Racers of 1:10 radio-controlled cars need a brushless steering servo that turns the front wheels quickly, holds them against kerbs and ruts, and comes back to the same angle every time. We sell it through hobby shops as a premium product, and buyers judge the finish of the housing as well as the figures. About 3,000 are wanted a year.

It replaces any standard-size servo. The car gives it an opening for a 40 x 20 mm body and four screws on 49.4 x 10 mm, which need 4.6 mm holes. The output stands 10 mm from the middle of the body and takes the usual steering arm: 25 teeth, 5.9 mm across, M3 screw. The receiver's plug has three contacts at 2.54 mm, rated at 5 A, and must come off by hand. Cars run on wet and dusty tracks, but not under water. Owners should be able to open the servo with hand tools.

We cut, grind and mould metal, plastic and rubber in small and medium batches. Outside firms supply castings, sheet metal, heat treatment, plating, electronics and catalogue parts.

| Need | Target or limit |
|---|---|
| Stall torque at 8.4 V | 2.16 N m |
| Lasting torque | 0.7 N m |
| Load held on a 20 mm arm | 3 kg |
| Speed at 8.4 V, no load | 60° in 0.055 s |
| Commanded travel | 62.5° each way |
| Free play at the output | 1° at most |
| Supply | 6.0 to 8.4 V |
| Mean supply current at stall, 8.4 V | 5 A at most |
| Command | pulse of 800 to 2,200 µs, 333 Hz |
| Size over everything | 60 x 20 x 48 mm at most |
| Mass without lead | 90 g at most |
| Protection | spray and grit |

---

**What the steering asks**

Stall puts 2.16 N m / 0.020 m = 108 N on the arm. The held load needs 3 x 9.81 x 0.020 = 0.59 N m, so the lasting 0.7 N m covers it. The speed is 1,090°/s, or 182 rpm.

**Getting 2.16 N m out of a 20 mm wide body**

1. *A small, very fast motor.* A 15 x 15 mm motor fits upright in the body. It gives 9 mN m at most and runs at 8,300 rpm/V. A ratio of 369:1 turns 67,000 rpm into 182 rpm. A slower motor at 100:1 would need 2.16 / (100 x 0.76) = 28 mN m, three times what this size gives. A motor 20 mm long would raise the servo from 43.6 to 48.6 mm, over the limit.

2. *Four spur stages.* Three equal stages would need 7.2:1 each. With 11-tooth pinions at module 0.3 that means 79-tooth wheels, 23.7 mm across, in a 20 mm body. Four stages fit: 9:52, 11:50 and 11:50 at module 0.3, and 11:34 at module 0.5. The last mesh carries 2,160 / 8.5 = 254 N, hence its coarser teeth and 4 mm face.

3. *Two axes shared.* In a row, the four centre distances add up to 38.7 mm, more than the 38 mm chamber. So the first and third gears turn on one pin, and the second gear turns above the motor. Motor and output axes then stand only 20.4 mm apart.

4. *A bell over the motor pinion.* The motor pinion runs inside a slotted boss, which also carries the second gear's lower bush. The second wheel is a bell that turns over this boss, with 0.45 mm of air all round.

**Teeth and pivots**

5. *Gear materials.* The three gear pinions, the bell, the third wheel and the output wheel are 16MnCr5, case-hardened. Contact pressure in the slow meshes at stall is estimated at about 2,000 MPa, against about 2,400 MPa for hardened flanks; this is still to be tested. The first wheel sees only about 6 N at its teeth, so it is titanium and needs no quench. The motor pinion is brass.

6. *Wheels pressed on pinion teeth.* Each of the first three wheels has a toothed hole that fits its pinion's turned-down teeth. It is 0.02 mm tight on the tips only. The flanks have play, filled with retaining compound, because tight flanks would wedge a hard wheel open.

7. *Pivots.* The shared pin is a 2.01 mm hardened dowel. The deck is 3 mm thick, so the pin goes on into the wall between motor and sensor and gets about 5 mm of grip. A brass bush steadies its top. The second pinion is solid, with ground 2 mm journals in two bushes; a bore for a pin would leave a rim of 0.38 mm under its teeth.

**Carrying the arm**

8. *Two ball bearings.* A 6 x 12 x 3 bearing sits in the top case. A 5 x 13 x 4 bearing sits inside the output wheel, on a boss of the deck, which saves height. Their centres are 8.2 mm apart. With the arm's 108 N at the spline's tip and 270 N from the mesh, they take at most 260 and 310 N, against static ratings of 295 and 430 N.

9. *One-piece output shaft.* Wheel, stop lug, journal and spline are one steel part. At the 5.2 mm neck, hollow for the M3 screw, stall torque gives 16 x 2,160 x 5.2 / (π x (5.2⁴ − 3⁴)) = 88 MPa. The lug meets flat faces in the top case at 90° each way.

10. *Position.* The motor's Hall sensors cannot tell where the wheels point at switch-on. A 220° potentiometer under the output can. Its slit blade springs into an off-centre slot in the shaft, so it adds no play and enters one way only.

**A housing that sells, cools and opens**

11. *Three sections.* If top and middle were one piece, the gears would be shut in between deck and ceiling. With seams 5.5 and 23 mm up, gears go in from above and motor, sensor and board from below. The tabs are on the top case, which holds the upper output bearing.

12. *Milled 6061-T6, anodised.* The case weighs an estimated 40 g. Zinc castings of the same shape would weigh 40 x 6.6 / 2.7 = 98 g, over the limit for the whole servo. Aluminium die casting needs dies that 3,000 a year pay off slowly, and its silicon-rich alloys anodise grey and uneven. The grooves round the middle case are 0.3 mm deep on the sides and up to 3.7 mm at the corners. They dress the case and add a little surface for cooling.

13. *Seals.* O-rings sit on both case spigots and round the shaft. Each spigot leaves 0.4 mm for a 0.5 mm cord. A silicone grommet lines the port and grips the plug.

**Current and heat**

14. *Limited winding current.* The board stops each pulse at 6.7 A: 6.7 x 1.15 mN m/A x 369 x 0.76 = 2.16 N m. The efficiency of 0.76 is an assumption. The limit can be trimmed to 7.8 A, which covers 0.66 as long as the winding is cold. After 2 s of stall, or above 90 °C, it falls to 2.2 A, which puts 2.2² x 0.6 = 2.9 W into a cold winding and 3.7 W into one at 90 °C. The board also multiplies the winding current by the duty, and shortens the pulses where the servo's mean supply current would pass 5 A. At 6.0 V, 6.7 A would draw 5.1 A and 7.8 A would draw 6.9 A, through a plug rated at 5 A. A thermal pad takes the bridge's heat to the cover.

15. *Wiring.* The motor's pins are soldered into the board. Three wires run from the potentiometer through a notch to a keyed plug on the board's outer face, which stays within reach. A 7 A chip fuse sits on the inner face, right behind the lead's plus contact, because a short in the board could set the lead alight. It carries the bridge's pulses at stall, at most √(5 x 7.8) = 6.2 A effective. With about 0.01 ohm it takes only 0.005 V at no load, so the speed margin stays. The plug carries the same 6.2 A, over its 5 A rating; capacitors behind the fuse must smooth the pulses, and aren't in the model yet.

**Making**

- Case sections: milled from bar, tumbled, anodised with the fits masked.
- Output shaft: turned, milled, spline broached, hobbed, hardened, ground, nickel-plated.
- Gears: turned and hobbed. The steel ones are hardened; bores on the pin are reamed before that.
- Bushes: turned brass. Grommet: moulded silicone. Board: four layers, varnished.
- Bought: motor, potentiometer, bearings, dowel, washers, O-rings, connectors, fuse, thermal pad, screws.

**Assembly and service**

1. Fit the lower bush, thrust washer and case seals to the middle case.
2. Slide the first gear sideways into the boss's window and press the pin through it.
3. Fit motor and potentiometer from below, then drive their four screws from above, before gears cover them.
4. Screw in the board, solder the motor pins and push in the sensor plug.
5. Add the second gear, shim, output at mid travel, and third gear; grease.
6. Lower the top case with its bearing, seal and bushes. Fit the cover, with its grommet and thermal pad, and four M2 x 25 screws from below.

The same four screws open the servo. Changing the motor means lifting out the gears above its screws and unsoldering eight pins.

**Check against the brief**

The model that follows still lacks what is asked for below on kerb hits and on the case's width, and the capacitors that spare the plug. This holds up its release.

- Stall torque: missed at the highest trim with a hot winding, otherwise to be tested; 2.16 N m at the assumed efficiency. At the highest trim, with the winding at 90 °C, the 5 A limit leaves 7.0 A and about 1.95 N m, 10% short. Gears and seal must reach 0.73, so that 7.0 A is enough, or the hot winding and board must come down to 0.68 ohm.
- Lasting torque and 3 kg: to be tested for heat. At an efficiency of 0.66, 2.2 A gives only 0.62 N m, a miss, so this limit must be trimmed too, up to 2.5 A.
- Holding against kerbs: missed for hard hits, whose load is still to be measured.
- Speed: to be tested. The motor's 69,700 rpm at no load leaves room for about 0.48 A of friction. Timed from rest, it is missed: the rotor runs up at 6.7 A to nearly half speed and at ever less current beyond, which makes about 0.065 s or more. The brief doesn't say which timing counts; from rest, it takes a lighter rotor and a faster motor.
- Travel: met; the stops lie 27.5° beyond the command.
- Play: to be tested; estimated at 0.6°. Return to the same angle: to be tested, with the sensor's error included.
- Supply of 6.0 to 8.4 V: to be tested.
- Stall current: to be tested. With 0.68 ohm for a cold winding and the board, the motor takes 6.7² x 0.68 / 8.4 = 3.6 A, and the electronics 0.04 A. At the highest trim the sum is just under 5 A cold. With the winding at 90 °C, and 0.84 ohm in all, 7.8 A would draw 6.1 A, so the board holds the winding to 7.0 A: 7.0² x 0.84 / 8.4 = 4.9 A.
- Command pulse: to be tested.
- Size: 54.4 x 20 x 43.6 mm, met in length and height. The width has nothing in hand, so the case still needs a minus-only tolerance, anodising included. Mounting, arm and plug sizes: met. Unplugging by hand: to be tested against the grommet's grip.
- Mass: to be weighed; estimates add up to 80 to 85 g, close to the 90 g.
- Spray and grit: to be tested; no claim for immersion.
- Opening with hand tools: met.
- Cost: not costed; the milled case is a deliberate expense.

**Weak spots**

- The upper bearing has only 13% in hand at stall. A 15 mm arm would overload it, and so could a hard kerb hit, which the stall torque does not limit. The load of such a hit has to be measured in a car, and both bearings and the slow meshes made to bear it, which may cost height.
- At 6.0 V the 5 A limit leaves 6.6 A in a cold winding. That gives 2.13 N m, or about 1.85 N m in a servo that needs the highest trim, and less when hot.
- Between the seat of the sensor's pilot and the foot of the lower bearing's boss, the deck is only 1.3 mm thick, measured aslant. It needs a load test.
- The reamed bores may move in hardening, so each is tried with a plug gauge.
- At the corners the grooves cut into the holes of the case screws. These holes lie outside the seals, but the steel screws get wet.
- The fuse needs about 18 A to open within seconds. A supply that gives less can feed a short for longer and overheat the lead, so lead and plug need a test at such currents.

design.py (build123d, millimetres) builds the pieces and their assembly, and ends with product, the parts list, where each made piece names the folder of its shop programs. Its other words: bodies: what moves as one, the first standing still; joins: how the copies of a body hold; joints: a tree, each at 0 in the pose drawn; stops: copies that meet at the end of a range; couples: gears, screws, belts and cables; cables: drawn only; order: each copy with the way it comes from, and how far; show: about six seconds of the product at work; stands: false if it is held, hung or bolted down; mounted: what a wall, door or bench holds; part_of: the larger machine; yearly: how many are made in a year; spec: the ratings, loads, sizes and flows of such a product; drives: what moves each axis; tools: tool points with their payload; tolerances: datums, sizes and fits that matter, by piece. Part 1 of 2:

FILE: design.py
"""Standard-size brushless steering servo: three milled case sections, four spur stages, 25-tooth output.

The case sections share one frame: X along the case toward the output end, Z along the output shaft from
the bottom face. Round pieces stand on their own lower face.
"""
from math import acos, atan2, cos, degrees, hypot, pi, radians, sin, sqrt, tan
from typing import NamedTuple

from build123d import *


# ---- Case outside
case_l, case_w, corner = 40, 20, 1
cover_h, seam_z, shoulder_z, plateau_z = 5.5, 23, 36, 38
output_x = 10
edge_break, lead_in = 0.15, 0.3
tab_l, tab_z, tab_t, tab_clip, tab_bevel = 54.4, 28.5, 2.3, 2.1, 0.25
bevel_start_x, bevel_runout_r = 21.1, 2.85
mount_l, mount_w, mount_d, mount_slot = 49.4, 10, 4.6, 2.8  # standard-size servo mount
facet_z, facet_angle = 32.5, 30
plateau_r, plateau_tip, plateau_bevel, plateau_nose_r, plateau_corner_r = 9.2, -18.9, 0.3, 8, 1
arrow_angle = 17.5
pad_half, pad_tip, pad_end, pad_z, pad_nose_r, pad_corner_r = 8.4, -17.2, 0.1, 38.5, 6.5, 1.5
label_x, label_l, label_w, label_r, label_depth = -7.4, 13, 14.8, 1, 0.3
ring_r, segment_r, segment_slope, segment_bevel = 8.4, 7, 30, 0.25
notches, notch_inner, notch_outer = 5, 2.7, 2
collar_r, collar_z, collar_bevel, collar_hole = 5.75, 39.6, 0.3, 6.2
groove_w, groove_pitch, groove_depth, groove_saw_d = 1.1, 2.5, 0.3, 20
groove_ends = [(-0.5, -14), (-3.2, -11.5), (-5.7, -9.8), (-3.2, -11.5), (-0.5, -14)]  # X on the two sides
chevron_tip, chevron_l, chevron_h, chevron_angle, chevron_band, chevron_depth = -1.9, 7.4, 15.4, 41, 1.25, 0.25
middle_z = (cover_h + seam_z) / 2


# ---- Gear train, 369:1
class Gear(NamedTuple):
    module: float
    teeth: int
    shift: float
    pressure_angle: float = 20
    backlash: float = 0.02
    topping: float = 0  # modules turned off the tips, which leaves them 0.4 module wide

    @property
    def pitch_d(self):
        return self.module * self.teeth

    @property
    def tip_d(self):
        return self.module * (self.teeth + 2 + 2 * (self.shift - self.topping))

    @property
    def root_d(self):
        return self.module * (self.teeth - 2.5 + 2 * self.shift)


# The two slow meshes are hobbed with 0.03 and 0.04 of backlash, of which the quench and the nickel take a part;
# with the play of their bearings the output rocks by about 0.6 degree.
motor_pinion, first_wheel = Gear(0.3, 9, 0.4, topping=0.15), Gear(0.3, 52, -0.4, backlash=0.04)  # 0.3 is the finest hob
first_pinion, second_wheel = Gear(0.3, 11, 0.5, topping=0.15), Gear(0.3, 50, -0.5)
second_pinion, third_wheel = Gear(0.3, 11, 0.4, backlash=0.01, topping=0.1), Gear(0.3, 50, -0.4)
third_pinion, output_wheel = Gear(0.5, 11, 0.35, backlash=0.01, topping=0.05), Gear(0.5, 34, -0.35, backlash=0.03)
middle_x = output_x - (third_pinion.pitch_d + output_wheel.pitch_d) / 2
motor_x = middle_x - (motor_pinion.pitch_d + first_wheel.pitch_d) / 2
travel, commanded, arm_r = 90, 62.5, 20

pin_d, press, running, play = 2.01, 0.02, 0.02, 0.05  # an oversize dowel, tight in a reamed 2 mm seat
gear_bore = pin_d + running  # reamed, not honed after the quench, since the shop grinds no bore under 3
pin_l, pin_depth, pin_seat_d, pin_well_d, pin_well_depth = 18, 5.5, 2, 1.8, 0.7
journal_d, journal_l = 2, 2.1  # the second pinion's own journals, ground to run free in the pressed bushes
bush_d, bush_bore, bush_l, bush_flange_d, bush_flange_t, bush_hole_depth = 3.5, pin_d + running, 1.9, 4.4, 0.3, 2.4
bush_sunk, bush_recess_d = 0.2, 4.6  # the third wheel passes under the flange of the second gear's upper bush
shim_d, shim_bore, shim_t, washer_t, washer_seat_d, washer_sunk = 3.5, 2.1, 0.2, 0.3, 3.6, 0.1
first_face, second_face, third_face, output_face = 1, 1.3, 2.2, 4
first_stub_d, second_stub_d, third_stub_d = 3.7, 3.7, 6  # the pinions' teeth are turned down where the wheels sit
first_hole_d, second_hole_d, third_hole_d = 3.1, 3.1, 5.1  # clear of the pinions' root fillets
stub_flank_play = 0.02  # the wheels are tight on the stubs' tips only
bell_d, bell_bore, bell_top_t = 10, 7.5, 1.7
motor_pinion_l, tooth_chamfer = 1.8, 0.1

# ---- Heights in the gear chamber; at the ends of their float, wheels that overlap stay 0.2 apart
spigot_h, lower_spigot_h = 1.2, 1
deck_z = seam_z + spigot_h
first_z = deck_z - washer_sunk + washer_t + play
second_z, third_z, output_z = 25.9, 27.85, 27.9
chamber_z, ceiling_z, motor_boss_z = 32.3, 34.9, 29.6
gear_top_z = ceiling_z - bush_flange_t - play
second_pinion_z = motor_boss_z + bush_flange_t + 2 * play
first_pinion_l = third_z - shim_t - 2 * play - first_z
second_pinion_l, third_pinion_l = gear_top_z + bush_sunk - second_pinion_z, gear_top_z - third_z
bell_h = second_pinion_z + bell_top_t - second_z

# ---- Output shaft and its bearings; at stall, with a 20 mm arm, they take 260 N and 310 N at most
upper_bearing, lower_bearing = (6, 12, 3), (5, 13, 4)  # MR126 and 695: bore, outside, width
upper_bearing_z, lower_bearing_z, end_float, ring_wall, bearing_press = ceiling_z, 26.2, 0.1, 0.8, 0.01
upper_seat_d, lower_seat_d = upper_bearing[1] - bearing_press, lower_bearing[1] - bearing_press  # N7
spline_teeth, spline_d, spline_root_d = 25, 5.9, 5.25  # 25T servo spline
spline_top_z, spline_bevel = 43.6, 0.25
neck_d, neck_w = 5.2, 0.5  # the spline's broach runs out here, inside the collar
arm_screw_d, arm_screw_depth = 3, 6  # M3 arm screw
index_r, index_d = 2.05, 0.5
shaft_shoulder_d, shaft_fillet, hub_d = 6.8, 0.38, 15.2
stop_w, stop_h, stop_fillet = 2.4, 2.4, 2.8  # the lug that ends the travel
relief_d, relief_depth, upper_relief_depth = 10.4, 0.3, 0.15  # the shoulders touch the outer rings only
key_w, key_l, key_depth, key_offset, key_lead_in = 1.6, 4.6, 1.8, 0.3, 0.2  # off centre, so the blade enters one way only
shaft_seal_cord, gland_d, gland_h = 0.8, 7.3, 1.1
seal_lead_l, seal_lead_angle = 0.5, 20  # leads the O-ring from the neck onto the journal, ISO 3601-2
seal_lead_d = upper_bearing[0] - 2 * seal_lead_l * tan(radians(seal_lead_angle))

# ---- Case inside
chamber_r, spigot_r, spigot_break = 9, 8.97, 0.1
seal_cord, seal_groove_r, seal_groove_w, seal_groove_land = 0.5, 8.6, 0.6, 0.35
third_room_r, second_room_r, shaft_room_r, stop_corner_r = 8, 3.4, 6.5, 1.6
screw_l, screw_w, screw_d, screw_length, screw_hole, screw_thread_depth = 35, 15, 2, 25, 2.2, 5  # M2 case screws
head_room_d, head_room_depth, screw_boss_r, screw_boss_z, boss_fillet = 4, 2.1, 2.6, 2.9, 1.65
floor_t, cover_lead_in = 0.8, 0.2
motor_boss_d, pinion_room_d, pinion_room_z = 6.6, 4, 26.1
window_x, window_z, window_h = -9.5, 24.3, 1.5  # the first wheel reaches the motor pinion here
output_boss_d, sensor_hole_d = 6.2, 3.2
underdeck_z, cradle_d, bay_x, bay_corner_r = 21.2, 15.1, 1, 3.3
passage_w, passage_z = 8.4, 7.5
pilot_d, pilot_h, pilot_seat_depth = 5, 1.3, 1.8
peg_r, peg_d, peg_h, peg_hole = 5.3, 1.5, 0.9, 1.65  # motor and potentiometer each have a peg that clocks them
face_screw_pitch, small_screw_d, small_screw_l, small_screw_hole = 10, 1.6, 5, 1.8  # M1.6

# ---- Motor, potentiometer, board
motor_d, motor_l, motor_shaft_d, rotor_d, rotor_l, face_thread_depth = 15, 15, 1, 7, 10, 2.8
motor_pinion_z, motor_pinion_press = 24, 0.015
motor_pinion_bore = motor_shaft_d - motor_pinion_press
phase_x, phase_stagger, phase_pitch, phase_pin_d, phase_hole = -10.9, 0.9, 3.4, 0.8, 1
hall_x, hall_pitch, hall_pin_d, hall_hole, pin_proud = -4.4, 1.27, 0.4, 0.65, 0.5
pot_d, pot_h, pot_shaft_d, pot_key_h, pot_slit_w, pot_slit_depth = 13, 5, 3, 1.9, 0.4, 4
pot_key_w = key_w + 2 * press  # the slit blade springs in its slot, without backlash
lug_y, lug_pitch, lug_w, lug_t, lug_h = 4.5, 2, 1, 0.4, 1.5
board_r, board_t, board_room_r = 7.9, 1, 8
board_screw_x, board_screw_pitch, board_thread_depth = -1.2, 11.8, 4.8
socket_x, socket_l, socket_w, socket_h, leg_x, leg_hole = 16.6, 7.3, 9.1, 3.5, 9.9, 1
contact_pitch, contact_w, plug_w, plug_h, plug_key, plug_play = 2.54, 0.64, 7.9, 2.6, 0.6, 0.1  # three-way receiver plug
grommet_r, grommet_squeeze, grommet_lead_in = 0.7, 0.05, 0.2  # squeezed this much by the port, and again by the plug
ear_out, ear_h, ear_tip_l, ear_root_l = 0.7, 1.5, 0.6, 1.1  # the grommet's ears, which pass over the screw bosses
sensor_x, sensor_y, sensor_pitch = 5.2, 1.5, 1  # mouth of the JST SH socket
sensor_socket_size, sensor_plug_size, sensor_plug_depth = (5, 4.25, 2.9), (4, 5, 1.9), 3
wire_notch_w, wire_notch_y, wire_notch_r = 3.6, -5.6, 0.8
heat_pad_size = (8, 10, 3.5)
fuse_x, fuse_size = 6.8, (3.2, 1.6, 1)  # 1206 chip, in line with the lead socket's middle leg
wire_d, wire_bend_r, wire_y = 0.6, 2.2, -6.5

board_z = cover_h - lower_spigot_h
board_top_z = board_z + board_t
port_w, port_h, port_r = socket_w - 2 * grommet_squeeze, socket_h - 2 * grommet_squeeze, grommet_r - grommet_squeeze
port_z = board_z - socket_h / 2
seal_levels = [deck_z - seal_groove_land - seal_groove_w / 2, board_z + seal_groove_land + seal_groove_w / 2]
peg_places = [(motor_x - peg_r, 0), (output_x + peg_r, 0)]
screw_places = [(sx * screw_l / 2, sy * screw_w / 2) for sx, sy in ((1, 1), (-1, 1), (-1, -1), (1, -1))]
face_screw_places = [(x, sy * face_screw_pitch / 2) for x in (motor_x, output_x) for sy in (1, -1)]
upper_bush_seats = [(middle_x, ceiling_z), (motor_x, ceiling_z + bush_sunk)]
board_screw_places = [(board_screw_x, sy * board_screw_pitch / 2) for sy in (1, -1)]
phase_places = [(phase_x, phase_pitch), (phase_x - phase_stagger, 0), (phase_x, -phase_pitch)]
hall_places = [(hall_x, k * hall_pitch) for k in (2, 1, 0, -1, -2)]
leg_places = [(leg_x, k * contact_pitch) for k in (1, 0, -1)]
groove_levels = [middle_z + (k - 2) * groove_pitch - groove_w / 2 for k in range(len(groove_ends))]
ON_FLOOR = (Align.CENTER, Align.CENTER, Align.MIN)
HANGING = (Align.CENTER, Align.CENTER, Align.MAX)
FROM_MOUTH = (Align.CENTER, Align.MIN, Align.CENTER)
ALONG = (0, 0, 1)


# ---------------------------------------------------------------- outlines
def level(z):
    return Plane.XY.offset(z)


def polar(r, angle):
    return r * cos(angle), r * sin(angle)


def clipped(length, width, clip):
    """Corners of a rectangle whose corners are cut at 45 degrees, counter-clockwise."""
    x, y = length / 2, width / 2
    half = [(x, clip - y), (x, y - clip), (x - clip, y), (clip - x, y)]
    return half + [(-u, -v) for u, v in half]


def case_outline(z):
    with BuildSketch(level(z)) as outline:
        Polygon(*clipped(case_l, case_w, corner), align=None)
    return outline.sketch


def oval(r, z):
    """The oval that chamber, spigots, seals and board share."""
    with BuildSketch(level(z)) as outline:
        SlotCenterToCenter(2 * output_x, 2 * r)
    return outline.sketch


def arrow_corners(tip, half, end):
    back = tip + half * tan(radians(arrow_angle))
    return [(end, half), (back, half), (tip, 0), (back, -half), (end, -half)]


def plateau_outline():
    with BuildSketch(level(shoulder_z)) as outline:
        Polygon(*arrow_corners(plateau_tip, plateau_r, output_x), align=None)
        fillet(outline.vertices().group_by(Axis.X)[1], plateau_corner_r)
        fillet(outline.vertices().sort_by(Axis.X)[0], plateau_nose_r)
        with Locations((output_x, 0)):
            Circle(plateau_r)
    return outline.sketch


def pad_outline():
    with BuildSketch(level(plateau_z)) as outline:
        Polygon(*arrow_corners(pad_tip, pad_half, pad_end), align=None)
        fillet(outline.vertices().sort_by(Axis.X)[1:], pad_corner_r)
        fillet(outline.vertices().sort_by(Axis.X)[0], pad_nose_r)
    return outline.sketch


def notch_corners():
    """A notch between two ring segments, about the output axis; it narrows outward."""
    flare = (notch_inner - notch_outer) / 2 / (ring_r - segment_r)
    ends = [(r, notch_inner / 2 - flare * (r - segment_r)) for r in (segment_r - 0.5, ring_r + 0.5)]
    return [(r, -half) for r, half in ends] + ends[::-1]


def upper_room_outline():
    """Room for the third wheel, the second pinion and the output shaft, and the half round whose flat ends stop its lug."""
    with BuildSketch(level(chamber_z)) as outline:
        with Locations((output_x, 0)):
            Circle(chamber_r)
        split(bisect_by=Plane.YZ.offset(output_x - stop_w / 2))
        fillet(outline.vertices().group_by(Axis.X)[0], stop_corner_r)
        for x, r in ((output_x, shaft_room_r), (middle_x, third_room_r), (motor_x, second_room_r)):
            with Locations((x, 0)):
                Circle(r)
    return outline.sketch


def stop_outline(z):
    """The output shaft's shoulder and its lug, which is drawn on past the hub."""
    with BuildSketch(level(z)) as outline:
        Circle(shaft_shoulder_d / 2)
        Rectangle(hub_d / 2 + 1, stop_w, align=(Align.MIN, Align.CENTER))
        fillet(outline.vertices().filter_by_position(Axis.X, 0, shaft_shoulder_d / 2), stop_fillet)
    return outline.sketch


def plug_outline(plane, more):
    """The lead's plug with its two keying bevels, and more all round."""
    with BuildSketch(plane) as outline:
        Rectangle(plug_w + 2 * more, plug_h + 2 * more)
        chamfer(outline.vertices().group_by(Axis.Y)[0], plug_key)
    return outline.sketch


def bay_outline():
    """Room for the potentiometer and the board's tall parts."""
    with BuildSketch(level(board_top_z)) as outline:
        with Locations((bay_x, 0)):
            Rectangle(output_x - bay_x, cradle_d, align=(Align.MIN, Align.CENTER))
        fillet(outline.vertices().group_by(Axis.X)[0], bay_corner_r)
        with Locations((output_x, 0)):
            Circle(cradle_d / 2)
    return outline.sketch


def well_outline():
    """The bottom cover's deep pocket, which passes inside the four screw bosses."""
    with BuildSketch(level(floor_t)) as outline:
        SlotCenterToCenter(2 * output_x, 2 * chamber_r)
        with Locations(screw_places):
            Circle(screw_boss_r, mode=Mode.SUBTRACT)
        fillet([v for v in outline.vertices() if abs(v.X) > output_x + 1 and abs(v.Y) > 1], boss_fillet)
    return outline.sketch


def groove_saw_path(long_end, short_end):
    """The slitting saw's centre: where it starts on one side, and how far it swings round the end."""
    saw_r, side = groove_saw_d / 2, case_w / 2
    swing_r = side - groove_depth + saw_r
    start_x = long_end - sqrt(saw_r**2 - (saw_r - groove_depth) ** 2)
    reach = hypot(short_end + output_x, side)
    back = acos((swing_r**2 + reach**2 - saw_r**2) / (2 * swing_r * reach))
    return start_x, swing_r, degrees(atan2(-side, short_end + output_x) - back) + 270


def groove_outline(z, long_end, short_end):
    start_x, swing_r, swing = groove_saw_path(long_end, short_end)
    with BuildSketch(level(z)) as outline:
        with BuildLine(mode=Mode.PRIVATE) as path:
            Line((start_x, swing_r), (-output_x, swing_r))
            CenterArc((-output_x, 0), swing_r, 90, swing)
        SlotArc(path.wire(), groove_saw_d)
    return outline.sketch


def chevron_corners(inset):
    """The chevron's corners as (X, height above the middle of the middle case), drawn in by inset."""
    shift, half = inset / cos(radians(chevron_angle)), chevron_h / 2 - inset
    tip, notch, lean = chevron_tip + shift, chevron_tip + chevron_l - shift, half * tan(radians(chevron_angle))
    return [(tip, 0), (tip + lean, -half), (notch + lean, -half), (notch, 0), (notch + lean, half), (tip + lean, half)]


def chevron_outline():
    with BuildSketch(Plane.XZ.offset(-case_w / 2)) as outline:
        for inset, mode in ((0, Mode.ADD), (chevron_band, Mode.SUBTRACT)):
            Polygon(*[(x, middle_z + h) for x, h in chevron_corners(inset)], align=None, mode=mode)
    return outline.sketch


def flank(gear, low_d, high_d, thinner=0):
    """Radius and half angle along one involute flank, from low_d up to high_d."""
    angle = radians(gear.pressure_angle)
    base_r = gear.pitch_d / 2 * cos(angle)
    thickness = gear.module * (pi / 2 + 2 * gear.shift * tan(angle)) - gear.backlash - thinner
    first, last = (sqrt(max((d / 2 / base_r) ** 2 - 1, 0)) for d in (low_d, high_d))
    rolls = [first + (last - first) * k / 4 for k in range(5)]
    return [(base_r * hypot(1, t), thickness / gear.pitch_d + tan(angle) - angle - t + atan2(t, 1)) for t in rolls]


def toothed(gear, z=0, low_d=None, high_d=None, thinner=0):
    """A gear's outline with round roots and a tooth on +X; low_d and high_d cut the teeth short."""
    root_d, foot_d, high_d = low_d or gear.root_d, low_d or gear.root_d + gear.module, high_d or gear.tip_d
    points, pitch = flank(gear, foot_d, high_d, thinner), 2 * pi / gear.teeth
    (base_r, foot), (_, tip) = points[0], points[-1]
    arcs = [points[:3], points[2:]] if gear.teeth < 17 and not low_d else [points[::2]]
    with BuildLine() as tooth:
        for side in (-1, 1):
            for arc in arcs:
                ThreePointArc(*[polar(r, side * half) for r, half in arc])
            if base_r > foot_d / 2 + 1e-6:
                Line(polar(foot_d / 2, side * foot), polar(base_r, side * foot))
        ThreePointArc(*[polar(high_d / 2, angle) for angle in (-tip, 0, tip)])
        ThreePointArc(polar(foot_d / 2, foot), polar(root_d / 2, pitch / 2), polar(foot_d / 2, pitch - foot))
    rim = Wire([edge.rotate(Axis.Z, degrees(k * pitch)) for k in range(gear.teeth) for edge in tooth.edges()])
    return level(z) * Face(rim)


def turned(*corners):
    """Half section of a round piece, from (diameter, height) corners."""
    with BuildSketch(Plane.XZ) as section:
        Polygon(*[(d / 2, z) for d, z in corners], align=None)
    return section.sketch


def led_in(d, z, way, size=lead_in):
    """The chamfer at the mouth of a bore that starts at z and runs up (way = 1) or down (-1)."""
    return turned((0, z), (d + 2 * size, z), (d, z + way * size), (0, z + way * size))


# ---------------------------------------------------------------- case
def make_top_case():
    tab_top = tab_z + tab_t
    seat_z = upper_bearing_z + upper_bearing[2]
    with BuildPart() as part:
        # mounting tabs, whose bevel runs out short of the body
        with BuildSketch(level(tab_z)):
            Polygon(*clipped(tab_l, case_w, tab_clip), align=None)
        extrude(amount=tab_t)
        chamfer(part.edges().group_by(Axis.Z)[-1], tab_bevel)
        with Locations((0, 0, tab_z)):
            Box(2 * bevel_start_x, case_w, tab_t, align=ON_FLOOR)
        with Locations(level(tab_top)), GridLocations(2 * bevel_start_x, case_w + 2 * (bevel_runout_r - tab_bevel), 2, 2):
            Cone(0, bevel_runout_r, bevel_runout_r, align=HANGING, mode=Mode.SUBTRACT)
        with Locations(level(tab_top)), GridLocations(mount_l, mount_w, 2, 2):
            CounterSinkHole(mount_d / 2, mount_d / 2 + tab_bevel, counter_sink_angle=90)
        with Locations(level(tab_z)), GridLocations(tab_l, mount_w, 2, 2):
            Box(tab_l - mount_l, mount_slot, tab_t, align=ON_FLOOR, mode=Mode.SUBTRACT)

        # body, with a sloped facet at each corner of the shoulder
        extrude(case_outline(seam_z), amount=shoulder_z - seam_z)
        chamfer(part.edges().group_by(Axis.Z)[-1], edge_break)
        for sx, sy in ((1, 1), (-1, 1), (-1, -1), (1, -1)):
            foot = (sx * (case_l - corner) / 2, sy * (case_w - corner) / 2, facet_z)
            with BuildSketch(Plane(foot, x_dir=(sx, sy, 0), z_dir=(sy, -sx, 0))):
                rise = shoulder_z - facet_z
                Polygon((0, 0), (0, rise), (-rise * tan(radians(facet_angle)), rise), align=None)
            extrude(amount=case_w / 4, both=True, mode=Mode.SUBTRACT)

        # plateau and label pad
        extrude(plateau_outline(), amount=plateau_z - shoulder_z)
        chamfer(part.edges().group_by(Axis.Z)[-1], plateau_bevel)
        extrude(pad_outline(), amount=pad_z - plateau_z)
        chamfer(part.edges().group_by(Axis.Z)[-1], edge_break)
        with BuildSketch(level(pad_z)), Locations((label_x, 0)):
            RectangleRounded(label_l, label_w, label_r)
        extrude(amount=-label_depth, mode=Mode.SUBTRACT)

        # notched ring and collar round the output
        output = Pos(output_x, 0, 0)
        output_axis = Axis((output_x, 0, 0), (0, 0, 1))
        crest_r = segment_r + segment_bevel
        crest_z = pad_z + (ring_r - crest_r) * tan(radians(segment_slope))
        revolve(output * turned(
            (0, plateau_z), (2 * ring_r, plateau_z), (2 * ring_r, pad_z), (2 * crest_r, crest_z),
            (2 * segment_r, crest_z - segment_bevel), (2 * segment_r, pad_z), (2 * collar_r, pad_z),
            (2 * collar_r, collar_z - collar_bevel), (2 * (collar_r - collar_bevel), collar_z), (0, collar_z)), output_axis)
        with BuildSketch(level(pad_z)), Locations((output_x, 0)), PolarLocations(0, notches):
            Polygon(*notch_corners(), align=None)
        extrude(amount=collar_z - pad_z, mode=Mode.SUBTRACT)

        # gear chamber
        extrude(oval(chamber_r, seam_z), amount=chamber_z - seam_z, mode=Mode.SUBTRACT)
        chamfer(part.faces().sort_by(Axis.Z)[0].inner_wires()[0].edges(), lead_in)
        extrude(upper_room_outline(), amount=ceiling_z - chamber_z, mode=Mode.SUBTRACT)

        # bearing seat, seal gland and shaft hole
        revolve(output * turned(
            (0, ceiling_z), (upper_seat_d + 2 * edge_break, ceiling_z), (upper_seat_d, ceiling_z + edge_break),
            (upper_seat_d, seat_z), (relief_d, seat_z), (relief_d, seat_z + upper_relief_depth), (gland_d, seat_z + upper_relief_depth),
            (gland_d, seat_z + gland_h), (collar_hole, seat_z + gland_h), (collar_hole, collar_z), (0, collar_z)), output_axis, mode=Mode.SUBTRACT)

        # seats of the bushes, and threads of the case screws
        with Locations((motor_x, 0, ceiling_z)):
            Cylinder(bush_recess_d / 2, bush_sunk, align=ON_FLOOR, mode=Mode.SUBTRACT)
        with Locations(*[Plane((x, 0, z), x_dir=(1, 0, 0), z_dir=(0, 0, -1)) for x, z in upper_bush_seats]):
            CounterSinkHole(bush_d / 2, bush_d / 2 + edge_break, bush_hole_depth, 90)
        with Locations(level(seam_z)), Locations(screw_places):
            Cylinder(screw_d / 2, screw_thread_depth, align=ON_FLOOR, mode=Mode.SUBTRACT)
    return part.part


def make_middle_case():
    with BuildPart() as part:
        extrude(case_outline(cover_h), amount=seam_z - cover_h)

        # cooling grooves round each end, and the sunk chevron; the two sides are alike, turned end for end
        for turn in (Rot(0, 0, 0), Rot(0, 0, 180)):
            for z, ends in zip(groove_levels, groove_ends):
                extrude(turn * groove_outline(z, *ends), amount=groove_w, dir=ALONG, mode=Mode.SUBTRACT)
            extrude(turn * chevron_outline(), amount=chevron_depth, both=True, mode=Mode.SUBTRACT)

        # a spigot at each joint, with the groove of its seal
        for z, height, end, seal_z in ((seam_z, spigot_h, -1, seal_levels[0]), (cover_h, -lower_spigot_h, 0, seal_levels[1])):
            extrude(oval(spigot_r, z), amount=height)
            chamfer(part.edges().group_by(Axis.Z)[end], spigot_break)
            with BuildSketch(level(seal_z)):
                SlotCenterToCenter(2 * output_x, case_w)
                SlotCenterToCenter(2 * output_x, 2 * seal_groove_r, mode=Mode.SUBTRACT)
            extrude(amount=seal_groove_w / 2, both=True, mode=Mode.SUBTRACT)

        # boss for the lower output bearing
        bearing_top = lower_bearing_z + lower_bearing[2]
        revolve(Pos(output_x, 0, 0) * turned(
            (0, deck_z), (output_boss_d, deck_z), (output_boss_d, lower_bearing_z), (lower_bearing[0], lower_bearing_z),
            (lower_bearing[0], bearing_top - lead_in), (lower_bearing[0] - 2 * lead_in, bearing_top), (0, bearing_top)),
            Axis((output_x, 0, 0), (0, 0, 1)))

        # boss over the motor pinion, with a blind seat for the second gear's bush
        with Locations((motor_x, 0, deck_z)):
            Cylinder(motor_boss_d / 2, motor_boss_z - deck_z, align=ON_FLOOR)
        with Locations((window_x, 0, window_z)):
            Box(motor_boss_d / 2, motor_boss_d, window_h, align=(Align.MIN, Align.CENTER, Align.MIN), mode=Mode.SUBTRACT)
        with Locations((motor_x, 0, motor_boss_z)):
            CounterSinkHole(bush_d / 2, bush_d / 2 + edge_break, bush_hole_depth, 90)

        # press seat of the gear pin, which stops on the step at its foot, and the recess of its thrust washer
        with Locations((middle_x, 0, deck_z)):
            CounterBoreHole(pin_seat_d / 2, washer_seat_d / 2, washer_sunk, pin_depth)
            Hole(pin_well_d / 2, pin_depth + pin_well_depth)
        revolve(Pos(middle_x, 0, 0) * led_in(pin_seat_d, deck_z - washer_sunk, -1, edge_break), Axis((middle_x, 0, 0), ALONG), mode=Mode.SUBTRACT)

        # from below: board recess, motor cradle, sensor bay and the passage between them
        extrude(oval(board_room_r, board_z), amount=board_t, mode=Mode.SUBTRACT)
        with Locations((motor_x, 0, board_top_z)):
            Cylinder(cradle_d / 2, underdeck_z - board_top_z, align=ON_FLOOR, mode=Mode.SUBTRACT)
        extrude(bay_outline(), amount=underdeck_z - board_top_z, mode=Mode.SUBTRACT)
        with Locations((0, 0, board_top_z)):
            Box(2 * output_x, passage_w, passage_z - board_top_z, align=ON_FLOOR, mode=Mode.SUBTRACT)
        for x, hole_d, hole_top in ((motor_x, pinion_room_d, pinion_room_z), (output_x, sensor_hole_d, bearing_top)):
            seat_top = underdeck_z + pilot_seat_depth
            revolve(Pos(x, 0, 0) * turned(
                (0, underdeck_z), (pilot_d + 2 * lead_in, underdeck_z), (pilot_d, underdeck_z + lead_in), (pilot_d, seat_top),
                (hole_d, seat_top), (hole_d, hole_top), (0, hole_top)), Axis((x, 0, 0), (0, 0, 1)), mode=Mode.SUBTRACT)

        # holes for the screws and the pegs
        with Locations(level(seam_z)), Locations(screw_places):
            Hole(screw_hole / 2)
        for places, d in ((face_screw_places, small_screw_hole), (peg_places, peg_hole)):
            with Locations(level(underdeck_z)), Locations(places):
                Cylinder(d / 2, deck_z - underdeck_z, align=ON_FLOOR, mode=Mode.SUBTRACT)
        with Locations(level(board_top_z)), Locations(board_screw_places):
            Cylinder(small_screw_d / 2, board_thread_depth, align=ON_FLOOR, mode=Mode.SUBTRACT)
    return part.part


def make_bottom_cover():
    with BuildPart() as part:
        extrude(case_outline(0), amount=cover_h)
        chamfer(part.edges().group_by(Axis.Z)[0], edge_break)
        # room for the board
        extrude(oval(chamber_r, screw_boss_z), amount=cover_h - screw_boss_z, mode=Mode.SUBTRACT)
        chamfer(part.faces().sort_by(Axis.Z)[-1].inner_wires()[0].edges(), cover_lead_in)
        extrude(well_outline(), amount=screw_boss_z - floor_t, mode=Mode.SUBTRACT)
        # sunk holes for the case screws
        with Locations(screw_places):
            Cylinder(screw_hole / 2, cover_h, align=ON_FLOOR, mode=Mode.SUBTRACT)
            Cylinder(head_room_d / 2, head_room_depth, align=ON_FLOOR, mode=Mode.SUBTRACT)
        # port for the lead's grommet
        with BuildSketch(Plane.YZ.offset(case_l / 2)), Locations((0, port_z)):
            RectangleRounded(port_w, port_h, port_r)
        extrude(amount=socket_x - case_l / 2, mode=Mode.SUBTRACT)
    return part.part


def make_grommet():
    """Lines the port, butts on the socket and grips the plug. Its inner end lies at z = 0, and its ears catch behind the wall"""
    length, side = case_l / 2 - socket_x, socket_w / 2
    with BuildPart() as part:
        with BuildSketch():
            RectangleRounded(socket_w, socket_h, grommet_r)
        extrude(amount=length)
        with BuildSketch(Plane.XZ.offset(-socket_h / 2)):
            ear = [(side, ear_root_l), (side + ear_out, ear_tip_l), (side + ear_out, 0)]
            Polygon(*[(-x, z) for x, z in ear], *ear[::-1], align=None)
        extrude(amount=ear_h, dir=(0, -1, 0))
        extrude(plug_outline(Plane.XY, -grommet_squeeze), amount=length, mode=Mode.SUBTRACT)
        chamfer(part.faces().sort_by(Axis.Z)[-1].inner_wires()[0].edges(), grommet_lead_in)
    return part.part


# ---------------------------------------------------------------- gears
def on_output(z):
    """A height in the case, as measured from the output shaft's lower face."""
    return z - lower_bearing_z


def output_profile():
    """The output shaft's turned outside above the hub, as (diameter, height)."""
    seat, neck, top = (on_output(z) for z in (upper_bearing_z - end_float, collar_z - neck_w, spline_top_z))
    return [(shaft_shoulder_d, on_output(output_z + output_face + stop_h)), (shaft_shoulder_d, seat), (upper_bearing[0], seat),
            (upper_bearing[0], neck - 2 * tooth_chamfer), (spline_d, neck),
            (spline_d, top - spline_bevel), (spline_d - 2 * spline_bevel, top)]


def recess_profile():
    """The lower bearing's seat in the output shaft, from its mouth on, as (diameter, height)."""
    depth = lower_bearing[2]
    return [(lower_seat_d + 2 * lead_in, 0), (lower_seat_d, lead_in), (lower_seat_d, depth), (relief_d, depth), (relief_d, depth + relief_depth)]


def flute_corners():
    """The right-angled V between two spline teeth, on +X."""
    depth = (spline_d - spline_root_d) / 2
    return [(spline_d / 2, -depth), (spline_root_d / 2, 0), (spline_d / 2, depth)]


def make_output_shaft():
    wheel, top, floor = on_output(output_z), on_output(spline_top_z), lower_bearing[2] + relief_depth
    wheel_top, flutes, neck = wheel + output_face, on_output(collar_z), on_output(collar_z - neck_w)
    with BuildPart() as part:
        # hub with the stop lug, and the wheel
        Cylinder(hub_d, wheel_top, align=ON_FLOOR)
        extrude(stop_outline(wheel_top), amount=stop_h)
        fillet(part.faces().filter_by(Plane.XY).group_by(Axis.Z)[1][0].inner_wires()[0].edges(), shaft_fillet)
        Cylinder(hub_d / 2, top, align=ON_FLOOR, mode=Mode.INTERSECT)
        extrude(toothed(output_wheel, wheel), amount=output_face, dir=ALONG)
        # journal, neck with the seal's lead-in, and spline
        revolve(turned((0, wheel_top + stop_h), *output_profile(), (0, top)), Axis.Z)
        revolve(turned((neck_d, neck), (seal_lead_d, neck), (upper_bearing[0], neck - seal_lead_l), (hub_d, neck - seal_lead_l),
                       (hub_d, flutes), (neck_d, flutes)), Axis.Z, mode=Mode.SUBTRACT)
        with BuildSketch(level(flutes)), PolarLocations(0, spline_teeth, 180):
            Polygon(*flute_corners()[::-1], align=None)
        extrude(amount=top - flutes, mode=Mode.SUBTRACT)
        with Locations((0, 0, top)):
            CounterSinkHole(arm_screw_d / 2, arm_screw_d / 2 + tooth_chamfer, arm_screw_depth, 90)
        # index dot for mid travel
        with Locations((index_r, 0, top)):
            Cone(0, index_d / 2, index_d / 2, align=HANGING, mode=Mode.SUBTRACT)
        # seat of the lower bearing, and key slot for the potentiometer
        revolve(turned((0, 0), *recess_profile(), (0, floor)), Axis.Z, mode=Mode.SUBTRACT)
        with BuildSketch(level(floor)), Locations((0, key_offset)):
            SlotOverall(key_l, key_w)
        extrude(amount=key_depth, mode=Mode.SUBTRACT)
        chamfer(part.faces().filter_by(Plane.XY).sort_by_distance((relief_d / 3, 0, floor))[0].inner_wires()[0].edges(), key_lead_in)
    return part.part


def stub_pinion(gear, length, stub_d, stub_l, solid=False):
    """A pinion whose teeth are turned down at the lower end, where they key into the wheel; bored for the pin, or solid between two journals."""
    with BuildPart() as part:
        extrude(toothed(gear), amount=length, dir=ALONG)
        revolve(turned((stub_d - 2 * tooth_chamfer, 0), (2 * gear.tip_d, 0), (2 * gear.tip_d, stub_l), (stub_d, stub_l),
                       (stub_d, tooth_chamfer)), Axis.Z, mode=Mode.SUBTRACT)
        if solid:
            with Locations((0, 0, length / 2)):
                Cylinder(journal_d / 2, length + 2 * journal_l)
            chamfer(part.edges().group_by(Axis.Z)[0] + part.edges().group_by(Axis.Z)[-1], edge_break)
        else:
            Hole(gear_bore / 2)
    return part.part


def make_first_pinion():
    """Its rim is thin, but carries a fifth of the second pinion's load: 380 MPa at the roots at stall."""
    return stub_pinion(first_pinion, first_pinion_l, first_stub_d, first_face)


def make_second_pinion():
    """Its journals run in a bush at each end; the lower shoulder lies at z = 0."""
    return stub_pinion(second_pinion, second_pinion_l, second_stub_d, bell_top_t, solid=True)


def make_third_pinion():
    return stub_pinion(third_pinion, third_pinion_l, third_stub_d, third_face)


def stub_hole(pinion, hole_d, stub_d, z=0):
    """The broached hole that grips a pinion's stub teeth by their turned tips, and is keyed by their flanks."""
    return toothed(pinion, z, hole_d, stub_d - press, -stub_flank_play)


def make_first_wheel():
    with BuildPart() as part:
        extrude(toothed(first_wheel), amount=first_face, dir=ALONG)
        extrude(stub_hole(first_pinion, first_hole_d, first_stub_d), amount=first_face, dir=ALONG, mode=Mode.SUBTRACT)
    return part.part


def bell_profile():
    """The bell's outside and its inside, each from the lower face up, as (diameter, height)."""
    outside = [(bell_d, second_face), (bell_d, bell_h - lead_in), (bell_d - 2 * lead_in, bell_h)]
    inside = [(bell_bore + 2 * lead_in, 0), (bell_bore, lead_in), (bell_bore, bell_h - bell_top_t)]
    return outside, inside


def make_bell_wheel():
    outside, inside = bell_profile()
    with BuildPart() as part:
        extrude(toothed(second_wheel), amount=second_face, dir=ALONG)
        revolve(turned((0, second_face), *outside, (0, bell_h)), Axis.Z)
        revolve(turned((0, 0), *inside, (0, bell_h - bell_top_t)), Axis.Z, mode=Mode.SUBTRACT)
        extrude(stub_hole(second_pinion, second_hole_d, second_stub_d, bell_h), amount=-bell_top_t, dir=ALONG, mode=Mode.SUBTRACT)
    return part.part


def make_third_wheel():
    with BuildPart() as part:
        extrude(toothed(third_wheel), amount=third_face, dir=ALONG)
        extrude(stub_hole(third_pinion, third_hole_d, third_stub_d), amount=third_face, dir=ALONG, mode=Mode.SUBTRACT)
    return part.part


def make_motor_pinion():
    with BuildPart() as part:
        extrude(toothed(motor_pinion), amount=motor_pinion_l, dir=ALONG)
        Hole(motor_pinion_bore / 2)
    return part.part


def bush_profile():
    """The bush's outside from the flange's thrust face on, as (diameter, height)."""
    length, seat_d = bush_flange_t + bush_l, bush_d + press
    return [(bush_flange_d, 0), (bush_flange_d, bush_flange_t), (seat_d, bush_flange_t), (seat_d, length - edge_break),
            (seat_d - 2 * edge_break, length)]


def make_bush():
    with BuildPart() as part:
        revolve(turned((bush_bore, 0), *bush_profile(), (bush_bore, bush_flange_t + bush_l)), Axis.Z)
        revolve(led_in(bush_bore, 0, 1, edge_break), Axis.Z, mode=Mode.SUBTRACT)
    return part.part


def make_board():
    with BuildPart() as part:
        extrude(oval(board_r, 0), amount=board_t)
        # notch through which the potentiometer's wires reach the outer face
        with BuildSketch(), Locations((sensor_x, -board_r)):
            RectangleRounded(wire_notch_w, 2 * (board_r + wire_notch_y), wire_notch_r)
        extrude(amount=board_t, mode=Mode.SUBTRACT)
        for places, d in ((board_screw_places, small_screw_hole), (phase_places, phase_hole), (hall_places, hall_hole), (leg_places, leg_hole)):
            with Locations(places):
                Hole(d / 2)
    return part.part


# ---------------------------------------------------------------- bought parts
def make_motor_stator():
    """Can, winding and Hall board, with pointed pins; the mounting face lies at z = 0."""
    terminal_l = underdeck_z - motor_l - board_z + pin_proud
    with BuildPart() as part:
        Cylinder(motor_d / 2, motor_l, align=HANGING)
        chamfer(part.edges().filter_by(GeomType.CIRCLE), lead_in)
        Cylinder(pilot_d / 2 - press / 2, pilot_h, align=ON_FLOOR)
        with Locations((-peg_r, 0)):
            add(make_pin(2 * peg_h, peg_d).translate((0, 0, -peg_h)))
        with Locations((0, 0, -motor_l / 2)):
            Cylinder(rotor_d / 2 + 0.2, rotor_l + 0.2, mode=Mode.SUBTRACT)
        Hole(motor_shaft_d / 2 + press)
        with GridLocations(0, face_screw_pitch, 1, 2):
            Hole(small_screw_d / 2, face_thread_depth)
        for places, d in ((phase_places, phase_pin_d), (hall_places, hall_pin_d)):
            with Locations([(x - motor_x, y, -motor_l) for x, y in places]):
                Cylinder(d / 2, terminal_l - pin_proud, align=HANGING)
                with Locations((0, 0, pin_proud - terminal_l)):
                    Cone(d / 8, d / 2, pin_proud, align=HANGING)
    return part.part


def make_motor_rotor():
    with BuildPart() as part:
        with Locations((0, 0, -motor_l / 2)):
            Cylinder(rotor_d / 2, rotor_l)
        with Locations((0, 0, -motor_l)):
            Cylinder(motor_shaft_d / 2, motor_pinion_z + motor_pinion_l - underdeck_z + motor_l, align=ON_FLOOR)
        chamfer(part.edges().group_by(Axis.Z)[-1], tooth_chamfer)
    return part.part


def make_pot_body():
    """The mounting face lies at z = 0."""
    with BuildPart() as part:
        Cylinder(pot_d / 2, pot_h, align=HANGING)
        chamfer(part.edges().filter_by(GeomType.CIRCLE), lead_in)
        Cylinder(pilot_d / 2 - press / 2, pilot_h, align=ON_FLOOR)
        with Locations((peg_r, 0)):
            add(make_pin(2 * peg_h, peg_d).translate((0, 0, -peg_h)))
        with Locations((0, 0, pilot_h)):
            Hole(pot_shaft_d / 2 + press, pilot_h + pot_h - 0.8)
        with Locations((0, 0, -pot_h / 2)):
            Cylinder(pot_d / 4 + 0.2, 1.1, mode=Mode.SUBTRACT)
        with GridLocations(0, face_screw_pitch, 1, 2):
            Hole(small_screw_d / 2, face_thread_depth)
        with Locations((0, lug_y, -pot_h)), GridLocations(lug_pitch, 0, 3, 1):
            Box(lug_w, lug_t, lug_h, align=HANGING)
    return part.part


def make_pot_shaft():
    top = lower_bearing_z + lower_bearing[2] + relief_depth + key_depth - lead_in - underdeck_z
    with BuildPart() as part:
        with Locations((0, 0, 1 - pot_h)):
            Cylinder(pot_shaft_d / 2, top + pot_h - 1, align=ON_FLOOR)
        with Locations((0, key_offset, top)), GridLocations(0, pot_key_w + pot_shaft_d, 1, 2):
            Box(pot_shaft_d, pot_shaft_d, pot_key_h, align=HANGING, mode=Mode.SUBTRACT)
        chamfer(part.edges().group_by(Axis.Z)[-1], key_lead_in)
        with Locations((0, key_offset, top)):
            Box(pot_shaft_d, pot_slit_w, pot_slit_depth, align=HANGING, mode=Mode.SUBTRACT)
        with Locations((0, 0, -pot_h / 2)):
            Cylinder(pot_d / 4, 1)
    return part.part


def make_ring(bore, outside, width):
    with BuildPart() as part:
        Cylinder(outside / 2, width, align=ON_FLOOR)
        Hole(bore / 2)
    return part.part


def make_inner_ring(bore, outside, width):
    return make_ring(bore, bore + 2 * ring_wall, width)


def make_outer_ring(bore, outside, width):
    """Outer ring with its balls and cage or shields, which lie a little below its faces."""
    inside, land = bore + 2 * ring_wall + play, outside - 2 * ring_wall
    with BuildPart() as part:
        revolve(turned((inside, 0.1), (land, 0.1), (land, 0), (outside, 0), (outside, width), (land, width),
                       (land, width - 0.1), (inside, width - 0.1)), Axis.Z)
    return part.part


def make_pin(length, d=pin_d):
    with BuildPart() as part:
        Cylinder(d / 2, length, align=ON_FLOOR)
        chamfer(part.edges().filter_by(GeomType.CIRCLE), d / 10)
    return part.part


def make_case_screw():
    with BuildPart() as part:
        Cylinder(1.9, 2, align=ON_FLOOR)
        Cylinder(screw_d / 2, screw_length, align=HANGING)
        chamfer(part.edges().group_by(Axis.Z)[0] + part.edges().group_by(Axis.Z)[-1], 0.2)
        with BuildSketch(level(2)):
            RegularPolygon(0.75, 6, major_radius=False)
        extrude(amount=-1.1, mode=Mode.SUBTRACT)
    return part.part


def make_small_screw():
    with BuildPart() as part:
        Cylinder(1.6, 1.3, align=ON_FLOOR)
        fillet(part.edges().group_by(Axis.Z)[-1], 0.7)
        Cylinder(small_screw_d / 2, small_screw_l, align=HANGING)
        chamfer(part.edges().group_by(Axis.Z)[0], 0.2)
        with BuildSketch(level(1.3)):
            Rectangle(1.6, 0.4)
            Rectangle(0.4, 1.6)
        extrude(amount=-0.8, mode=Mode.SUBTRACT)
    return part.part


def make_shaft_seal():
    with BuildPart() as part:
        Torus((upper_bearing[0] + gland_d) / 4, shaft_seal_cord / 2)
    return part.part


def make_case_seal():
    """An O-ring as it lies round the oval spigot."""
    r = (seal_groove_r + chamber_r) / 2
    with BuildPart() as part:
        with BuildSketch(Plane.YZ), Locations((r, 0)):
            Circle(seal_cord / 2)
        sweep(path=oval(r, 0).wire())
    return part.part


def make_lead_socket():
    """Shrouded, keyed three-way socket; its mouth lies at x = 0 and its soldered side at z = 0."""
    depth = socket_l - 1.5
    with BuildPart() as part:
        Box(socket_l, socket_w, socket_h, align=(Align.MAX, Align.CENTER, Align.MAX))
        mouth = Plane.YZ.shift_origin((0, 0, -socket_h / 2))
        extrude(plug_outline(mouth, plug_play), amount=-depth, mode=Mode.SUBTRACT)
        with BuildSketch(mouth.offset(-depth)), GridLocations(contact_pitch, 0, 3, 1):
            Rectangle(contact_w, contact_w)
        extrude(amount=depth - 0.7)
        with Locations([(x - socket_x, y) for x, y in leg_places]):
            Box(contact_w, contact_w, board_t + pin_proud, align=ON_FLOOR)
    return part.part


def make_sensor_socket():
    """Side-entry socket; the middle of its mouth lies at the origin and faces -Y."""
    width, length, height = sensor_plug_size
    with BuildPart() as part:
        Box(*sensor_socket_size, align=FROM_MOUTH)
        Box(width - press, sensor_plug_depth, height - press, align=FROM_MOUTH, mode=Mode.SUBTRACT)
        with Locations((1, 0, -height / 2)):
            Box(0.5, sensor_plug_depth, 0.5, align=FROM_MOUTH, mode=Mode.SUBTRACT)
    return part.part


def make_sensor_plug():
    """The wires leave at y = 0."""
    width, length, height = sensor_plug_size
    with BuildPart() as part:
        Box(width, length, height, align=FROM_MOUTH)
        with Locations((1, 0, -height / 2)):
            Box(0.4, length, 0.4, align=FROM_MOUTH)
    return part.part


def make_fuse():
    with BuildPart() as part:
        Box(*fuse_size, align=ON_FLOOR)
    return part.part


def make_heat_pad():
    with BuildPart() as part:
        Box(*heat_pad_size, align=ON_FLOOR)
        fillet(part.edges().filter_by(Axis.Z), 1)
    return part.part


# ---------------------------------------------------------------- assembly
LYING = Pos(0, 0, case_w / 2) * Rot(90, 0, 0)
UP, DOWN, SIDEWAYS, INWARD = [0, -1, 0], [0, 1, 0], [0, 0, 1], [-1, 0, 0]


def place(x=0, y=0, z=0, turn=0, flipped=False):
    return LYING * Pos(x, y, z) * Rot(0, 0, turn) * Rot(180 * flipped, 0, 0)


def point(x, y, z):
    return list(place(x, y, z).position)


def meshing(gear, turn, toward, mate):
    """The angle at which mate stands in mesh with gear; toward is the direction from gear to mate."""
    return toward + 180 + 180 / mate.teeth - (turn - toward) * gear.teeth / mate.teeth

third_turn = meshing(output_wheel, 0, 180, third_pinion)
second_turn = meshing(third_wheel, third_turn, 180, second_pinion)
first_turn = meshing(second_wheel, second_turn, 0, first_pinion)
motor_turn = meshing(first_wheel, first_turn, 180, motor_pinion)
sensor_z, sensor_plug_y = board_z - sensor_socket_size[2] / 2, sensor_y + sensor_plug_depth - sensor_plug_size[1]

if __name__ == "__main__":
    bush, case_seal = make_bush(), make_case_seal()
    case_screw, small_screw = make_case_screw(), make_small_screw()
    assembly = Compound(children=[
        place() * make_middle_case(),  # Middle case-1
        place() * make_top_case(),  # Top case-1
        place() * make_bottom_cover(),  # Bottom cover-1
        place(output_x, 0, lower_bearing_z) * make_output_shaft(),  # Output shaft-1
        place(output_x, 0, upper_bearing_z) * make_inner_ring(*upper_bearing),  # Upper bearing inner-1
        place(output_x, 0, upper_bearing_z) * make_outer_ring(*upper_bearing),  # Upper bearing outer-1
        place(output_x, 0, lower_bearing_z) * make_inner_ring(*lower_bearing),  # Lower bearing inner-1
        place(output_x, 0, lower_bearing_z) * make_outer_ring(*lower_bearing),  # Lower bearing outer-1
        place(output_x, 0, upper_bearing_z + upper_bearing[2] + (upper_relief_depth + gland_h) / 2) * make_shaft_seal(),  # Shaft seal-1
        place(middle_x, 0, gear_top_z, third_turn, True) * make_third_pinion(),  # Third pinion-1
        place(middle_x, 0, gear_top_z - third_face, third_turn) * make_third_wheel(),  # Third wheel-1
        place(motor_x, 0, second_pinion_z, second_turn) * make_second_pinion(),  # Second pinion-1
        place(motor_x, 0, second_z, second_turn) * make_bell_wheel(),  # Bell wheel-1
        place(middle_x, 0, first_z, first_turn) * make_first_pinion(),  # First pinion-1
        place(middle_x, 0, first_z, first_turn) * make_first_wheel(),  # First wheel-1
        place(motor_x, 0, motor_pinion_z, motor_turn) * make_motor_pinion(),  # Motor pinion-1
        place(middle_x, 0, deck_z - pin_depth) * make_pin(pin_l),  # Long pin-1
        place(motor_x, 0, motor_boss_z + bush_flange_t, flipped=True) * bush,  # Bush-1
        *[place(x, 0, z - bush_flange_t) * bush for x, z in upper_bush_seats],  # Bush
        place(middle_x, 0, third_z - play - shim_t) * make_ring(shim_bore, shim_d, shim_t),  # Shim-1
        place(middle_x, 0, deck_z - washer_sunk) * make_ring(shim_bore, shim_d, washer_t),  # Thrust washer-1
        place(motor_x, 0, underdeck_z) * make_motor_stator(),  # Motor stator-1
        place(motor_x, 0, underdeck_z, motor_turn) * make_motor_rotor(),  # Motor rotor-1
        place(output_x, 0, underdeck_z) * make_pot_body(),  # Potentiometer-1
        place(output_x, 0, underdeck_z) * make_pot_shaft(),  # Potentiometer shaft-1
        place(0, 0, board_z) * make_board(),  # Board-1
        place(socket_x, 0, board_z) * make_lead_socket(),  # Lead socket-1
        place(socket_x, 0, port_z, 90) * Rot(90, 0, 0) * make_grommet(),  # Grommet-1
        place(sensor_x, sensor_y, sensor_z) * make_sensor_socket(),  # Sensor socket-1
        place(sensor_x, sensor_plug_y, sensor_z) * make_sensor_plug(),  # Sensor plug-1
        place(phase_x, 0, floor_t) * make_heat_pad(),  # Heat pad-1
        place(fuse_x, 0, board_top_z) * make_fuse(),  # Fuse-1
        *[place(0, 0, z) * case_seal for z in seal_levels],  # Case seal
        *[place(x, y, deck_z) * small_screw for x, y in face_screw_places],  # Small screw
        *[place(x, y, board_z, flipped=True) * small_screw for x, y in board_screw_places],  # Small screw
        *[place(x, y, head_room_depth, flipped=True) * case_screw for x, y in screw_places],  # Case screw
    ])

MOTOR = "brushless inrunner motor 15 x 15 with Hall sensors and locating peg, 8.4 V, 8300 rpm/V, 1.15 mN m/A, 0.6 ohm, 9 mN m peak"
POT = "servo potentiometer 5k, 13 mm, 220 degrees, slit blade shaft, locating peg, two M1.6 brass inserts"
UPPER, LOWER = "ball bearing MR126 open 6 x 12 x 3, static rating 295 N", "ball bearing 695ZZ 5 x 13 x 4, static rating 430 N"
CASE = {"material": "aluminium 6061-T6", "finish": "#2b2b2f anodised aluminium"}
# Teeth, pin, journals and the open bearing are greased with NLGI 1 synthetic PTFE grease, 0.4 g in all.
GEAR = {"material": "case-hardening steel 16MnCr5", "finish": "steel"}
face_threads = [{"male": False, "d": small_screw_d, "pitch": 0.35, "from": [0, y, 0], "to": [0, y, -face_thread_depth]}
                for y in (face_screw_pitch / 2, -face_screw_pitch / 2)]


def hinge(name, x, z):
    return {"name": name, "type": "hinge", "on": "case", "moves": name, "at": point(x, 0, z), "axis": UP}


def stage(follows, drive, pinion, wheel, between):
    return {"follows": follows, "drive": drive, "ratio": -wheel.teeth / pinion.teeth, "between": between}


def put(*copies, way=None, travel=20):
    return {"put": list(copies), **({"from": way, "travel": travel} if way else {})}


def sensor_wire(k, colour):
    """From a lug of the potentiometer across the bay, through the board's notch and into the plug on its outer face."""
    r, lug_z = wire_bend_r, underdeck_z - pot_h - lug_h
    lug_x, x = output_x + k * lug_pitch, sensor_x + k * sensor_pitch
    drift = x - lug_x
    across = (drift / (lug_y - wire_y), -1, 0)
    way = [((lug_x, lug_y, lug_z), (0, 0, -1)), ((lug_x + drift / 5, lug_y - r, lug_z - r), across),
           ((x - drift / 5, wire_y + r, lug_z - r), across), ((x, wire_y, lug_z - 2 * r), (0, 0, -1)),
           ((x, wire_y, sensor_z + r), (0, 0, -1)), ((x, wire_y + r, sensor_z), (0, 1, 0)), ((x, sensor_plug_y, sensor_z), (0, 1, 0))]
    return {"d": wire_d, "finish": f"{colour} plastic", "through": [["case", point(*at), [u, -w, v]] for at, (u, v, w) in way]}


product = {
    "name": "Brushless steering servo, standard size",
    "yearly": 3000,
    "pieces": {
        "Top case": {"folder": "top_case", **CASE},
        "Middle case": {"folder": "middle_case", **CASE},
        "Bottom cover": {"folder": "bottom_cover", **CASE},
        "Output shaft": {"folder": "output_shaft", **GEAR, "finish": "nickel steel"},
        "Third pinion": {"folder": "third_pinion", **GEAR},
        "Third wheel": {"folder": "third_wheel", **GEAR},
        "Second pinion": {"folder": "second_pinion", **GEAR},
        "Bell wheel": {"folder": "bell_wheel", **GEAR},
        "First pinion": {"folder": "first_pinion", **GEAR},
        "First wheel": {"folder": "first_wheel", "material": "titanium grade 2", "finish": "titanium"},
        "Motor pinion": {"folder": "motor_pinion", "material": "brass C360", "finish": "brass"},
        "Bush": {"folder": "bush", "material": "brass C360", "finish": "brass"},
        "Grommet": {"folder": "grommet", "material": "silicone", "finish": "black rubber"},
        "Board": {"folder": "board", "material": "FR4", "finish": "green"},
        "Motor stator": {"bought": MOTOR, "material": "steel", "finish": "nickel steel", "grams": 12.5, "threads": face_threads},
        "Motor rotor": {"bought": MOTOR, "material": "steel", "finish": "steel", "grams": 3},
        "Potentiometer": {"bought": POT, "material": "PBT", "finish": "blue plastic", "grams": 1.4, "threads": face_threads},
        "Potentiometer shaft": {"bought": POT, "material": "brass", "finish": "brass", "grams": 0.8},
        "Upper bearing inner": {"bought": UPPER, "material": "steel", "finish": "steel", "grams": 0.35},
        "Upper bearing outer": {"bought": UPPER, "material": "steel", "finish": "steel", "grams": 0.9},
        "Lower bearing inner": {"bought": LOWER, "material": "steel", "finish": "steel", "grams": 0.5},
        "Lower bearing outer": {"bought": LOWER, "material": "steel", "finish": "steel", "grams": 1.8},
        "Long pin": {"bought": f"hardened and ground dowel pin, oversize, {pin_d} x {pin_l}", "material": "bearing steel 100Cr6", "finish": "steel"},
        "Shim": {"bought": "hardened shim washer 2.1 x 3.5 x 0.2", "material": "steel", "finish": "steel", "grams": 0.01},
        "Thrust washer": {"bought": "hardened shim washer 2.1 x 3.5 x 0.3", "material": "steel", "finish": "steel", "grams": 0.015},
        # O-rings at the shaft and at both joints, and the grommet, keep out spray and grit; there is no rating for immersion.
        "Shaft seal": {"bought": "O-ring 6 x 0.8 NBR", "material": "rubber NBR", "finish": "black rubber", "grams": 0.02},
        "Case seal": {"bought": "O-ring 29 x 0.5 NBR", "material": "rubber NBR", "finish": "black rubber", "grams": 0.03},
        "Lead socket": {"bought": "keyed servo lead socket with closed back, 3 contacts at 2.54 mm, 5 A", "material": "PA6", "finish": "black plastic", "grams": 0.4},
        "Sensor socket": {"bought": "JST SM03B-SRSS-TB socket, 3 contacts, 1 A", "material": "PA6", "finish": "ivory plastic", "grams": 0.1},
        "Sensor plug": {"bought": "JST SHR-03V-S plug, 3 contacts, 1 A", "material": "PA6", "finish": "white plastic", "grams": 0.05},
        "Heat pad": {"bought": "self-adhesive thermal pad 8 x 10 x 3.5, 3 W/mK", "material": "silicone", "finish": "grey rubber", "grams": 0.8},
        "Fuse": {"bought": "chip fuse 1206, 7 A, fast, 32 V", "material": "FR4", "finish": "white plastic", "grams": 0.01},
        # All screws go in with medium threadlocker.
        "Small screw": {"bought": f"ISO7045 M{small_screw_d}x{small_screw_l}"},
        "Case screw": {"bought": f"ISO4762 M{screw_d}x{screw_length}", "finish": "blackened steel"},
    },
    "bodies": {
        "case": ["Middle case-1"],
        "output": ["Output shaft-1", "Upper bearing inner-1", "Lower bearing outer-1", "Potentiometer shaft-1"],
        "third gear": ["Third pinion-1", "Third wheel-1"],
        "second gear": ["Second pinion-1", "Bell wheel-1"],
        "first gear": ["First pinion-1", "First wheel-1"],
        "rotor": ["Motor rotor-1", "Motor pinion-1"],
    },
    "joins": [
        # The wheels are keyed by the pinions' stub teeth, and go on wet with retaining compound, which fills flanks and roots.
        ["First wheel-1", "First pinion-1", "press"], ["Bell wheel-1", "Second pinion-1", "press"],
        ["Third wheel-1", "Third pinion-1", "press"], ["Long pin-1", "Middle case-1", "press"],
        # An anvil pin backs the far end of the motor's shaft while the pinion goes on, so that its bearings take no load.
        ["Motor pinion-1", "Motor rotor-1", "press"],
        ["Bush-1", "Middle case-1", "press"], ["Bush-2", "Top case-1", "press"], ["Bush-3", "Top case-1", "press"],
        ["Upper bearing outer-1", "Top case-1", "press"], ["Lower bearing outer-1", "Output shaft-1", "press"],
        ["Upper bearing inner-1", "Output shaft-1", "press"], ["Lower bearing inner-1", "Middle case-1", "press"],
        ["Sensor plug-1", "Sensor socket-1", "press"],
        ["Fuse-1", "Board-1", "solder"],
        ["Lead socket-1", "Board-1", "solder"], ["Sensor socket-1", "Board-1", "solder"], ["Motor stator-1", "Board-1", "solder"],
        ["Heat pad-1", "Bottom cover-1", "glue"], ["Grommet-1", "Bottom cover-1", "press"],
    ],
    "tolerances": {"Motor pinion": {"features": [{"at": [0, 0, motor_pinion_l / 2], "size": "H7"}]}},
    "joints": [
        {**hinge("output", output_x, upper_bearing_z), "range": [-travel, travel]},
        hinge("third gear", middle_x, third_z), hinge("second gear", motor_x, second_pinion_z),
        hinge("first gear", middle_x, first_z), hinge("rotor", motor_x, underdeck_z),
    ],
    "stops": [{"joint": "output", "at": end, "between": ["Output shaft-1", "Top case-1"]} for end in (-travel, travel)],
    "couples": [
        stage("third gear", "output", third_pinion, output_wheel, ["Third pinion-1", "Output shaft-1"]),
        stage("second gear", "third gear", second_pinion, third_wheel, ["Second pinion-1", "Third wheel-1"]),
        stage("first gear", "second gear", first_pinion, second_wheel, ["First pinion-1", "Bell wheel-1"]),
        stage("rotor", "first gear", motor_pinion, first_wheel, ["Motor pinion-1", "First wheel-1"]),
    ],
    # Speed is 60 degrees in 0.055 s: 67000 rpm at 8.4 V. Peak is the stall torque, which the board's current limit sets:
    # 6.7 A x 1.15 mN m/A x 369 x 0.76 (greased gears and seal) = 2.16 N m. The limit is trimmed at the final test, to 7.8 A at most.
    # The bridge chops 6.7 A through 0.68 ohm at 54% duty, so the supply gives 3.7 A (4.9 A at the highest trim).
    # U1 also holds the mean supply current, winding current x duty and the electronics' 0.04 A, to 5 A at any voltage.
    # After 2 s of stall, or with the motor's end over 90 C, the limit falls to 2.2 A: the lasting torque, with 2.9 W in the winding.
    "drives": [{"joint": "output", "by": ["Motor stator-1", "Motor rotor-1"], "rated": 0.7, "peak": 2.16, "speed": 1090, "brake": False}],
    "tools": [{"on": "Output shaft-1", "at": point(output_x + arm_r, 0, spline_top_z), "payload_kg": 3}],
